Subject: Reusable 10 mL centrifuge tube with screw cap

Hello,

We supply university and hospital laboratories that spin down cell debris and proteins. We need a reusable, round-bottomed centrifuge tube with a screw cap, in the 10 mL class. We expect to sell 100,000 a year. We are aiming for no more than €0.60 each, ex works, with tooling spread over three years.

The tube goes into a fixed-angle rotor whose cavities lean 25 degrees. Each cavity is 16.3 mm in diameter and 65 mm deep, with a matching round floor. The rotor's lid leaves 90 mm along the tube from the cavity floor. Above the cavity there is room for 19 mm across, and nothing there supports the tube.

Runs go up to 40,000 x g with water-based samples. We fill to 9 mL, and the closed tube must hold at least that. Some users will fill to the brim, and even then it must not leak. We want at least 20 runs from a tube. Empty and closed, it should weigh no more than 6 g.

Users must see the liquid level and the pellet without opening the tube. They must also reach the pellet with a pipette 7.5 mm across. Gloved fingers should open or close it in three turns or fewer, and closing it tight should take no more than 0.7 N m.

Between runs the tubes are washed, wiped with 70% ethanol or dilute bleach, and autoclaved at 121 °C for 20 minutes with the cap loose. Filled tubes are also stored at -20 °C. Nothing that touches the sample may corrode, shed or need lubricant.

Please send us a design that we can take to production.

Kind regards,
Purchasing, laboratory consumables

## Design

## What 40,000 x g does to a small tube

At 40,000 x g each millimetre of water, measured outward from the rotor's axis, adds 40,000 × 9.81e-5 = 3.9 bar. Three loads follow.

- **Bottom.** In a brim-full tube leaning 25 degrees, the deepest liquid lies about 41 mm outward of the inner edge of the mouth. That gives 41 × 3.9 = 160 bar, or 16 MPa.
- **Closure.** Across a mouth of diameter D the pressure rises from nothing to 3.9 × D × cos 25°. A small mouth therefore helps twice, through pressure and through area.
- **Cap.** A cap of 0.86 g weighs 0.00086 × 9.81 × 40,000 = 337 N. Of this, 306 N acts sideways, above the cavity, where nothing supports the tube.

I size the closure for 50,000 x g, which leaves a quarter in hand. The neck and shoulder, by the estimates below, do not bear that, so the tube as a whole is rated at only 10,000 x g.

## Let the rotor carry the barrel

Polypropylene yields near 25 MPa. With a 1.1 mm wall, an unsupported barrel would see 16 × 6.9 / 1.1 = 100 MPa. To stand alone it would need at least 3.1 mm of wall.

So the wall only has to be a tight skin that swells onto the cavity. The barrel is 16 mm across, 0.15 mm clear on each side, with an 8 mm bottom radius. It runs straight to 65.1 mm, so the cavity backs all but its last 0.1 mm. The 1.1 mm wall leaves a 13.8 mm bore and 10.1 mL to the brim.

| Choice | Option | Result |
|---|---|---|
| Barrel | Self-supporting, 3.1 mm wall | Barrel alone weighs 6.5 g; bore falls to 9.8 mm. Rejected |
| | **1.1 mm wall, backed by rotor** | 4.7 g with cap |
| Mouth | Full width, thread outside the barrel | Easy to injection mould, but 16 + 2 × 0.72 thread + 2 × 1.0 wall = 19.4 mm, over the 19 mm limit; 49 bar at the seal |
| | **Narrow neck, 9.2 mm mouth** | 33 bar at the seal; cap 16.5 mm across |
| Seal | O-ring or liner | Third piece, second material in the sample, a crevice to wash |
| | Flat rim alone | Seals only once it bottoms, and only as hard as the user turns it |
| | **Tapered ring moulded in the cap** | Seals before the cap is tight; no extra piece |
| Thread | Fine, 1 mm pitch | 5.4 turns over the same length. Rejected |
| | **13 mm bottle thread, 2.12 mm pitch** | 5.4 / 2.12 = 2.5 turns |

## A neck that pipettes pass and a cap can pull on

The neck is 11.4 mm outside and 8.3 mm inside, so a 7.5 mm pipette has 0.4 mm on each side. The wall is 1.55 mm below the tapered mouth. The thread is single-start and right-hand, 0.72 mm deep, with a plain lip above it that enters the cap first. Its helix angle is about 3 degrees. At a friction of 0.2 the friction angle is 11 degrees, so the thread holds itself.

The shoulder has a 4.5 mm radius outside and in. The inner curve sits 1.1 mm lower, which thickens the wall from 1.1 to about 1.55 mm on its way to the neck. A 2 mm outside blend joins the two.

This place is heavily loaded, with no cavity to back it. The cap's 306 N acts about 7.7 mm above the neck's foot, and the section modulus there is 105 mm³: 306 × 7.7 / 105 = 22 MPa. Adding the neck's own weight and the blend, I estimate 38 MPa before the liquid's pressure and side load are counted, which is already past yield. The shoulder fares no better. Where the cavity ends, its section modulus is about 190 mm³: the cap brings 306 × 11.8 / 190 = 19 MPa, and the neck with its liquid, about 1 g or 356 N sideways, brings 356 × 9 / 190 = 17 MPa more. So neck and shoulder are too slim for 40,000 x g, and a spin test at that speed is only worth running on stouter ones.

Until then the tube carries the rating that its weakest place bears. In a brim-full tube, the liquid where the cavity ends lies up to 16 mm outward of the mouth's inner edge. That gives 16 × 3.9 = 62 bar, or 6.2 MPa, and 6.2 × 6.9 / 1.1 = 39 MPa around the shoulder's wall. Added to the 36 MPa of bending, it makes 75 MPa at 40,000 x g, but 75 / 4 = 19 MPa at 10,000 x g. At the neck's foot the liquid adds 188 × 4.75 / 105 = 9 MPa by its side load and 4.7 × 4.15 / 1.55 = 13 MPa by its pressure: 60 MPa in all, or 15 MPa at 10,000 x g. This rating rests on estimate alone and leaves out creep and repeated runs, so 20 spins at 10,000 x g must confirm it before any tube is sold.

## Sealing before the stop

The mouth tapers 1 in 5 on diameter, from 9.2 mm to the 8.3 mm bore, over 4.5 mm. It has no ledge to catch liquid. The cap's ring has the same direction of taper and no undercut:

- 1.3 mm below the rim it measures 9.14 mm in an 8.94 mm seat, so it presses 0.20 mm.
- At its root it presses 0.15 mm.
- Its tip narrows to 8.14 mm and finds the mouth by itself.

Contact starts 0.20 × 5 = 1.0 mm before the stop, or 170 degrees of turn. Then the tube's rim meets the cap's roof and the torque rises sharply. The open end of the cap stays about 2.5 mm above the shoulder.

At 50,000 x g the pressure is 41 bar at the outer side of the mouth and about 20 bar on average. Taken as a simply supported disc of 5.9 mm radius, the 2.5 mm roof sees 1.27 × 2.05 × 5.9² / 2.5² = 14.5 MPa. A 1.5 mm roof would see 40 MPa and yield.

## A cap for gloved fingers

Eighteen ribs stand 0.5 mm proud of the skirt, on a 16.3 mm circle. At 0.6 N m, thumb and finger each push with 600 / 16.3 = 37 N.

The thread ends below the step from skirt to crown. Under the 14.4 mm crown, the thread's 13.4 mm root would leave only 0.5 mm of wall.

## Two mouldings in polypropylene

Polypropylene stands 121 °C, ethanol and dilute bleach, and is translucent when left natural. Polyethylene would soften in the autoclave.

A solid core 13.8 mm wide cannot leave through an 8.3 mm neck, so the tube is blown. Injection blowing would give a seamless bottom, but it needs a preform mould as well as a blow mould. At 100,000 a year and €0.60 I blow it from a parison and accept a pinch weld.

| Piece | Material | Process | What it asks of the shape |
|---|---|---|---|
| Tube | PP medical, natural | Blow moulding in two halves; a polished pin sizes bore, mouth and rim | Coarse, round outside thread; round shoulder; 1.5 mm at the pole for the weld; low blow-up, 16 / 11.4 = 1.4 |
| Cap | PP medical, white | Injection moulding, centre gate, unscrewing core | 1 degree of draft; ribs along the pull; a ring that draws freely; a lip groove (11.8 mm) narrower than the thread's crests (11.96 mm), so the core's nose comes out |

Nothing is bought in except resin and white concentrate.

## From mould to bag

1. Mould both pieces and let them shrink for a day.
2. Gauge barrel, thread and mouth; inspect rim and ring for flash and nicks.
3. Hold the tube in a nest, set the cap on from above and screw it down with a torque-limited chuck.
4. Test samples of each lot for leaks, spin and autoclaving, then pack.

## Check against the brief

| Target | Verdict |
|---|---|
| Cavity 16.3 mm, 65 mm deep | Met: 16 mm barrel, straight to 65.1 mm |
| 90 mm long, 19 mm across | Met: 81.2 mm with the gate pip, 16.5 mm |
| 9 mL closed | Met: about 10.05 mL |
| 6 g empty | Met: 4.7 g |
| 7.5 mm pipette | Met: 8.3 mm bore |
| Three turns | Met: 2.5 |
| 0.7 N m to close | To be tested; 0.6 intended |
| 40,000 x g | Not met by estimate: neck and shoulder are past yield; rated at 10,000 x g |
| No leak when brim-full | Not shown; to be tested once the neck no longer yields |
| 20 runs | Not met by estimate, for the same reason; to be tested with a stouter neck and shoulder |
| Level and pellet visible | Met: translucent wall |
| Ethanol, bleach, no lubricant | Met: bare polypropylene only |
| No shedding | To be tested: the ring rubs in the mouth at each closing |
| 121 °C | Met by the resin; the weld, and the size of barrel and mouth afterwards, are to be tested |
| -20 °C | 9 mL freezes to 9 × 1.09 = 9.8 mL, which fits; a brim-full tube has no room, so the buyer must say if any are frozen. To be tested by dropping frozen tubes |
| €0.60 | Not costed; served by two pieces, one family of resin, no separate seal and no preform mould; moulds and cycle times must be quoted before release |

The weak spots, all of them still open:

- **Neck and shoulder.** By estimate both yield at 40,000 x g, and the neck may take a lean. Before release cap and neck must become shorter, and the walls of neck and shoulder thicker within the 19 mm limit, until the stress with the liquid's pressure and side load stays below yield; then the tube must pass the spin test. The model below doesn't have these changes yet: it still has the longer cap and neck and the thinner walls.
- **Part-filled tubes.** The liquid supports the wall from inside. Below 80% full, about 8 mL, the shoulder may buckle. If the buyer spins less than that, its wall must be thickened for this too.
- **Swelling.** The barrel grows 0.3 / 16 = 1.9% to reach the cavity and may stay slightly swollen. If it binds in the cavity within 20 runs, it must be made slimmer.
- **Seal.** Pressure stretches the lip and eases the ring's grip, and the ring may take a slight set over many closings. Should it then leak, it needs more press.
- **Pinch weld.** Every lot needs a spin and autoclave test; a weld that opens would call for injection blowing.
- **Blown wall.** The neck must be pressed solid against the pin. An even 1.1 mm wall behind the 13 mm thread would leave only 0.4 mm under its root. Necks cut open from the first mouldings must show which it is.

design.py (build123d, millimetres) builds the pieces and their assembly, and ends with product, the parts list, where each made piece names the folder of its shop programs. Its other words: bodies: what moves as one, the first standing still; joints: a tree, each at 0 in the pose drawn; holds_by: the pair that keeps a setting, or hand, or load; stops: copies that meet at the end of a range; order: each copy with the way it comes from, and how far; show: about six seconds of the product at work; stands: false if it is held, hung or bolted down; comes_out: pulls right out; tube: a soft hose that may be pinched shut; yearly: how many are made in a year; spec: the ratings, loads, sizes and flows of such a product.

FILE: design.py
"""Oak Ridge centrifuge tube, 10 mL, with a linerless screw cap."""
from math import cos, radians, sqrt, tan

from build123d import *


LENGTH = 81
DRAFT = 1
SLOPE = tan(radians(DRAFT))
ON_BASE = (Align.CENTER, Align.CENTER, Align.MIN)

# 13 mm closure: the bottle thread of a 13-415 finish, single start, right hand
# It is round and 0.72 deep, and the cap's is 0.4 larger than the neck's; both are plain at one size
THREAD_D = 13
PITCH = 2.12
THREAD_L = 5.4
RUN_OUT = 0.5

# Tube; barrel and bottom suit a 16 mm round-bottomed rotor cavity
BARREL_D = 16
SHOULDER_Z = 65.1
SHOULDER_R = 4.5
NECK_D = 11.4
NECK_BLEND = 2
WALL = 1.1
SHOULDER_DROP = 1.1  # the inner shoulder lies lower, which thickens the wall that carries the cap

# Injection blowing would leave the bottom seamless. Blown from a parison it has a pinch weld,
# and so it thickens toward its pole
FLOOR = 1.5

# The neck has about the barrel's section, so its wall is thicker. The blow pin sizes its bore, its rim
# and its tapered mouth, which is both lead-in and seat of the seal
BORE_D = 8.3
MOUTH_D = 9.2
MOUTH_R = 0.15
TAPER = 1 / 5
MOUTH_L = (MOUTH_D - BORE_D) / TAPER

# Cap
CAP_H = 10.5
RIM_D = 16.5
RIM_H = 1
SKIRT_D = 15.3
STEP_Z = 6.5
STEP_RISE = 0.1
CROWN_D = 14.4
CROWN_R = 1.8
EDGE_R = 0.2
PIP_D = 1.5
PIP_H = 0.2
GATE_D = 0.8
TIGHT_ANGLE = 8

# Grip ribs
RIBS = 18
RIB_D = 16.3
RIB_R = 3
RIB_FOOT_W = 1.1
RIB_KNEE_W = 0.8
RIB_TIP_W = 0.45
RIB_FLANK = 10

# Inside of the cap. The thread ends below the step; the groove for the neck's lip is narrower
# than the thread's crests (11.96), so that the core's nose comes out through them
ROOF = 2.5
GROOVE_D = 11.8
THREAD_START = 0.3
THREAD_SPARE = 0.3
LEAD_IN = 0.5
ROOT_R = 0.3

# Sealing ring: a hollow taper plug without undercut, which wedges into the mouth before the rim meets the roof.
# It presses most at the lower end of its land, where ring and lip share the strain
RING_H = 2.3
RING_LAND = 1.3
RING_BORE = 7
RING_BLEND = 1
ROOT_PRESS = 0.15
SEAL_PRESS = 0.2

CAP_Z = LENGTH - CAP_H
CEILING = CAP_H - ROOF
TUBE_H = LENGTH - ROOF
THREAD_Z = CAP_Z + THREAD_START
THREAD_END = THREAD_START + THREAD_L + THREAD_SPARE


def corners(sketch, *points):
    return [sketch.vertices().sort_by_distance(point)[0] for point in points]


def flask(barrel, neck, bottom_z, shoulder_z, blend):
    """Round bottom, barrel, shoulder and neck, as the outside and the inside both have them."""
    equator = (barrel, bottom_z + barrel)
    neck_foot = (neck, shoulder_z + sqrt(SHOULDER_R**2 - (SHOULDER_R - barrel + neck) ** 2))
    with BuildPart() as form:
        with BuildSketch(Plane.XZ) as outline:
            with BuildLine():
                RadiusArc((0, bottom_z), equator, -barrel)
                Line(equator, (barrel, shoulder_z))
                RadiusArc((barrel, shoulder_z), neck_foot, -SHOULDER_R)
                Polyline(neck_foot, (neck, TUBE_H), (0, TUBE_H), (0, bottom_z))
            make_face()
            fillet(corners(outline, neck_foot), blend)
        revolve(axis=Axis.Z)
    return form.part


def make_tube():
    bore, neck, crest = BORE_D / 2, NECK_D / 2, THREAD_D / 2
    outside = flask(BARREL_D / 2, neck, 0, SHOULDER_Z, NECK_BLEND)
    inside = flask(BARREL_D / 2 - WALL, bore, FLOOR, SHOULDER_Z - SHOULDER_DROP, NECK_BLEND + neck - bore)
    with BuildPart() as tube:
        add(outside)
        # Thread, below a plain lip
        with BuildSketch(Plane.XZ):
            Polygon((neck, THREAD_Z - RUN_OUT), (crest, THREAD_Z), (crest, THREAD_Z + THREAD_L),
                    (neck, THREAD_Z + THREAD_L + RUN_OUT), align=None)
        revolve(axis=Axis.Z)
        add(inside, mode=Mode.SUBTRACT)
        # Mouth
        with Locations((0, 0, TUBE_H - MOUTH_L)):
            Cone(bore, MOUTH_D / 2, MOUTH_L, align=ON_BASE, mode=Mode.SUBTRACT)
        fillet(tube.edges().group_by(Axis.Z)[-1].sort_by(SortBy.LENGTH)[0], MOUTH_R)
    return tube.part


def grip_rib():
    top = (RIB_D / 2 - SLOPE * (CAP_H - RIM_H), CAP_H)
    with BuildPart() as rib:
        # From the side: upright, then curving in to the top
        with BuildSketch(Plane.XZ) as side:
            Polygon((0, RIM_H), (RIB_D / 2, RIM_H), top, (0, CAP_H), align=None)
            fillet(corners(side, top), RIB_R)
        extrude(amount=RIB_FOOT_W, both=True)
        # From the front: narrowing to a point, with flanks that spread toward the skirt
        for depth in (0, RIB_R):
            spread = depth * tan(radians(RIB_FLANK))
            with BuildSketch(Plane.YZ.offset(RIM_D / 2 - depth)):
                with BuildLine():
                    flank = Line((RIB_FOOT_W / 2 + spread, RIM_H), (RIB_KNEE_W / 2 + spread, CAP_H - RIB_R))
                    tip = TangentArc(flank @ 1, (RIB_TIP_W / 2, CAP_H), tangent=flank % 1)
                    Polyline(tip @ 1, (0, CAP_H), (0, RIM_H), flank @ 0)
                make_face()
                mirror(about=Plane.YZ)
        loft(mode=Mode.INTERSECT)
        crest = rib.faces().sort_by(Axis.X)[-1]
        fillet(crest.edges().sort_by(SortBy.LENGTH)[-2:], EDGE_R)
    return rib.part


def make_cap():
    skirt, groove, ring_bore = SKIRT_D / 2, GROOVE_D / 2, RING_BORE / 2
    step = (skirt - SLOPE * (STEP_Z - RIM_H), STEP_Z)
    crown = (CROWN_D / 2, STEP_Z + STEP_RISE)
    top = (CROWN_D / 2 - SLOPE * (CAP_H - STEP_Z), CAP_H)
    groove_z = THREAD_END + RUN_OUT
    root = (MOUTH_D + ROOT_PRESS) / 2
    seal = (MOUTH_D - TAPER * RING_LAND + SEAL_PRESS) / 2
    tip_z = CEILING - RING_H
    rib = grip_rib()
    with BuildPart() as cap:
        # Rim, skirt and crown
        with BuildSketch(Plane.XZ) as outline:
            Polygon((0, 0), (RIM_D / 2, 0), (RIM_D / 2 - SLOPE * RIM_H, RIM_H), (skirt, RIM_H),
                    step, crown, top, (0, CAP_H), align=None)
            fillet(corners(outline, top), CROWN_R)
            fillet(corners(outline, (skirt, RIM_H), step, crown), EDGE_R)
        revolve(axis=Axis.Z)
        with PolarLocations(0, RIBS):
            add(rib)
        # Threaded bore with its lead-in, groove for the neck's lip, and the sealing ring
        with BuildSketch(Plane.XZ) as hollow:
            Polygon((0, 0), (THREAD_D / 2 + LEAD_IN, 0), (THREAD_D / 2, THREAD_START), (THREAD_D / 2, THREAD_END),
                    (groove + SLOPE * (CEILING - groove_z), groove_z), (groove, CEILING),
                    (root, CEILING), (seal, CEILING - RING_LAND), (seal - LEAD_IN, tip_z),
                    (ring_bore + SLOPE * RING_H, tip_z), (ring_bore, CEILING), (0, CEILING), align=None)
            fillet(corners(hollow, (THREAD_D / 2, THREAD_END), (groove, CEILING)), ROOT_R)
            fillet(corners(hollow, (root, CEILING)), MOUTH_R)
            fillet(corners(hollow, (ring_bore, CEILING)), RING_BLEND)
        revolve(axis=Axis.Z, mode=Mode.SUBTRACT)
        # Gate pip
        with Locations((0, 0, CAP_H)):
            Cone(PIP_D / 2, GATE_D / 2, PIP_H, align=ON_BASE)
    return cap.part


if __name__ == "__main__":
    tube, cap = make_tube(), make_cap()
    assembly = Compound(children=[
        Location((0, 0, 0)) * tube,  # Tube-1
        Location((0, 0, CAP_Z), (0, 0, TIGHT_ANGLE)) * cap,  # Cap-1
    ])

NECK_THREAD = {"male": True, "d": THREAD_D, "pitch": PITCH, "from": [0, 0, THREAD_Z], "to": [0, 0, THREAD_Z + THREAD_L]}
CAP_THREAD = {"male": False, "d": THREAD_D, "pitch": PITCH, "from": [0, 0, THREAD_START], "to": [0, 0, THREAD_END]}

# Degrees from tight: the rim unloads, the ring leaves its seat, the thread lets go, the cap is clear of the neck
UNLOADED = 15
UNSEALED = round(360 * SEAL_PRESS / TAPER / PITCH)
OPEN = round(360 * THREAD_L / PITCH)
OFF = 2 * OPEN

# Neck and shoulder set the rating of the whole tube; the closure is sized for more
TUBE_RCF = 10000

# Head of water across the mouth of a brim-full tube, at the closure's rating in a steep fixed-angle rotor
RCF = 50000
ROTOR_ANGLE = 25
BAR_PER_MM = 9.81e-5
SEAL_BAR = round(RCF * BAR_PER_MM * MOUTH_D * cos(radians(ROTOR_ANGLE)))

# Torques in N mm, weights in N
TIGHT_TORQUE = 600
SEAL_TORQUE = 290
RUNNING = [[UNLOADED, SEAL_TORQUE], [UNSEALED, 2], [OPEN, 2]]
POURING = [[0, 0], [60, 2], [120, 0.5]]
EMPTY_WEIGHT = 0.045
FULL_WEIGHT = 0.14
BY_CAP = {"joint": "cap", "grip": "Cap-1", "at": [0, -RIB_D / 2, CAP_Z + CAP_H / 2], "hold": "Tube-1",
          "by": [["Cap-1", "Tube-1"]], "source": "worked"}
BY_BARREL = {"grip": "Tube-1", "at": [0, -BARREL_D / 2, SHOULDER_Z - 10], "source": "worked"}
IN_ROTOR = {"mate": "rotor cavity 16.3", "grip": "Cap-1", "at": BY_CAP["at"], "source": "worked"}

product = {
    "name": "Oak Ridge centrifuge tube, 10 mL, with screw cap",
    "yearly": 100000,
    "pieces": {
        "Tube": {"folder": "tube", "material": "PP medical", "finish": "translucent white plastic",
                 "threads": [NECK_THREAD]},
        "Cap": {"folder": "cap", "material": "PP medical", "finish": "white plastic", "threads": [CAP_THREAD]},
    },
    "bodies": {"tube": ["Tube-1"], "cap": ["Cap-1"]},
    "joints": [{"name": "cap", "type": "screw", "on": "tube", "moves": "cap", "at": [0, 0, CAP_Z], "axis": [0, 0, 1],
                "pitch": PITCH, "range": [0, OFF], "comes_out": True, "holds_by": ["Cap-1", "Tube-1"]}],
    "stops": [{"joint": "cap", "at": 0, "between": ["Cap-1", "Tube-1"]}],
    "order": [{"put": ["Tube-1"]}, {"put": ["Cap-1"], "from": [0, 0, 1], "travel": CAP_H}],
    "show": [{"move": {"cap": OFF}, "seconds": 3}, {"move": {"cap": 0}, "seconds": 3}],
    "stands": False,
    "spec": {
        "size": [RIM_D, RIM_D, LENGTH], "grams": 4.7,
        "mates": [],
        "wetted": ["Tube-1", "Cap-1"], "meets": ["water", "ethanol", "bleach", "autoclave"],
        "range_c": [-40, 121], "rcf": TUBE_RCF,  # in a close-fitting cavity, and 80% full or more
        "loads": [{"joint": "cap", "newton_metres": 0.8}],
        # The closure bears this pressure alone; the rotor's cavity backs barrel and bottom
        "flows": [{"of": "water", "bar": SEAL_BAR, "in": [0, 0, SHOULDER_Z], "out": [BARREL_D, 0, CAP_Z],
                   "open": {"cap": OFF}, "shut": {"cap": 0}}],
        "acts": [
            {"act": "lift", **BY_BARREL, "mate": "rack", "curve": [[0, EMPTY_WEIGHT], [LENGTH, EMPTY_WEIGHT]]},
            {"act": "screw cap open", **BY_CAP, "from": 0, "to": OPEN, "curve": [[0, TIGHT_TORQUE / 2], *RUNNING]},
            {"act": "screw cap close", **BY_CAP, "from": OPEN, "to": 0, "curve": [*RUNNING[::-1], [0, TIGHT_TORQUE]]},
            {"act": "tube into hole", **IN_ROTOR, "curve": [[0, -FULL_WEIGHT], [SHOULDER_Z, -FULL_WEIGHT]]},
            {"act": "tube from hole", **IN_ROTOR, "curve": [[0, FULL_WEIGHT], [SHOULDER_Z, FULL_WEIGHT]]},
            {"act": "pour", **BY_BARREL, "mate": "beaker 100 ml", "curve": POURING},
        ],
    },
}
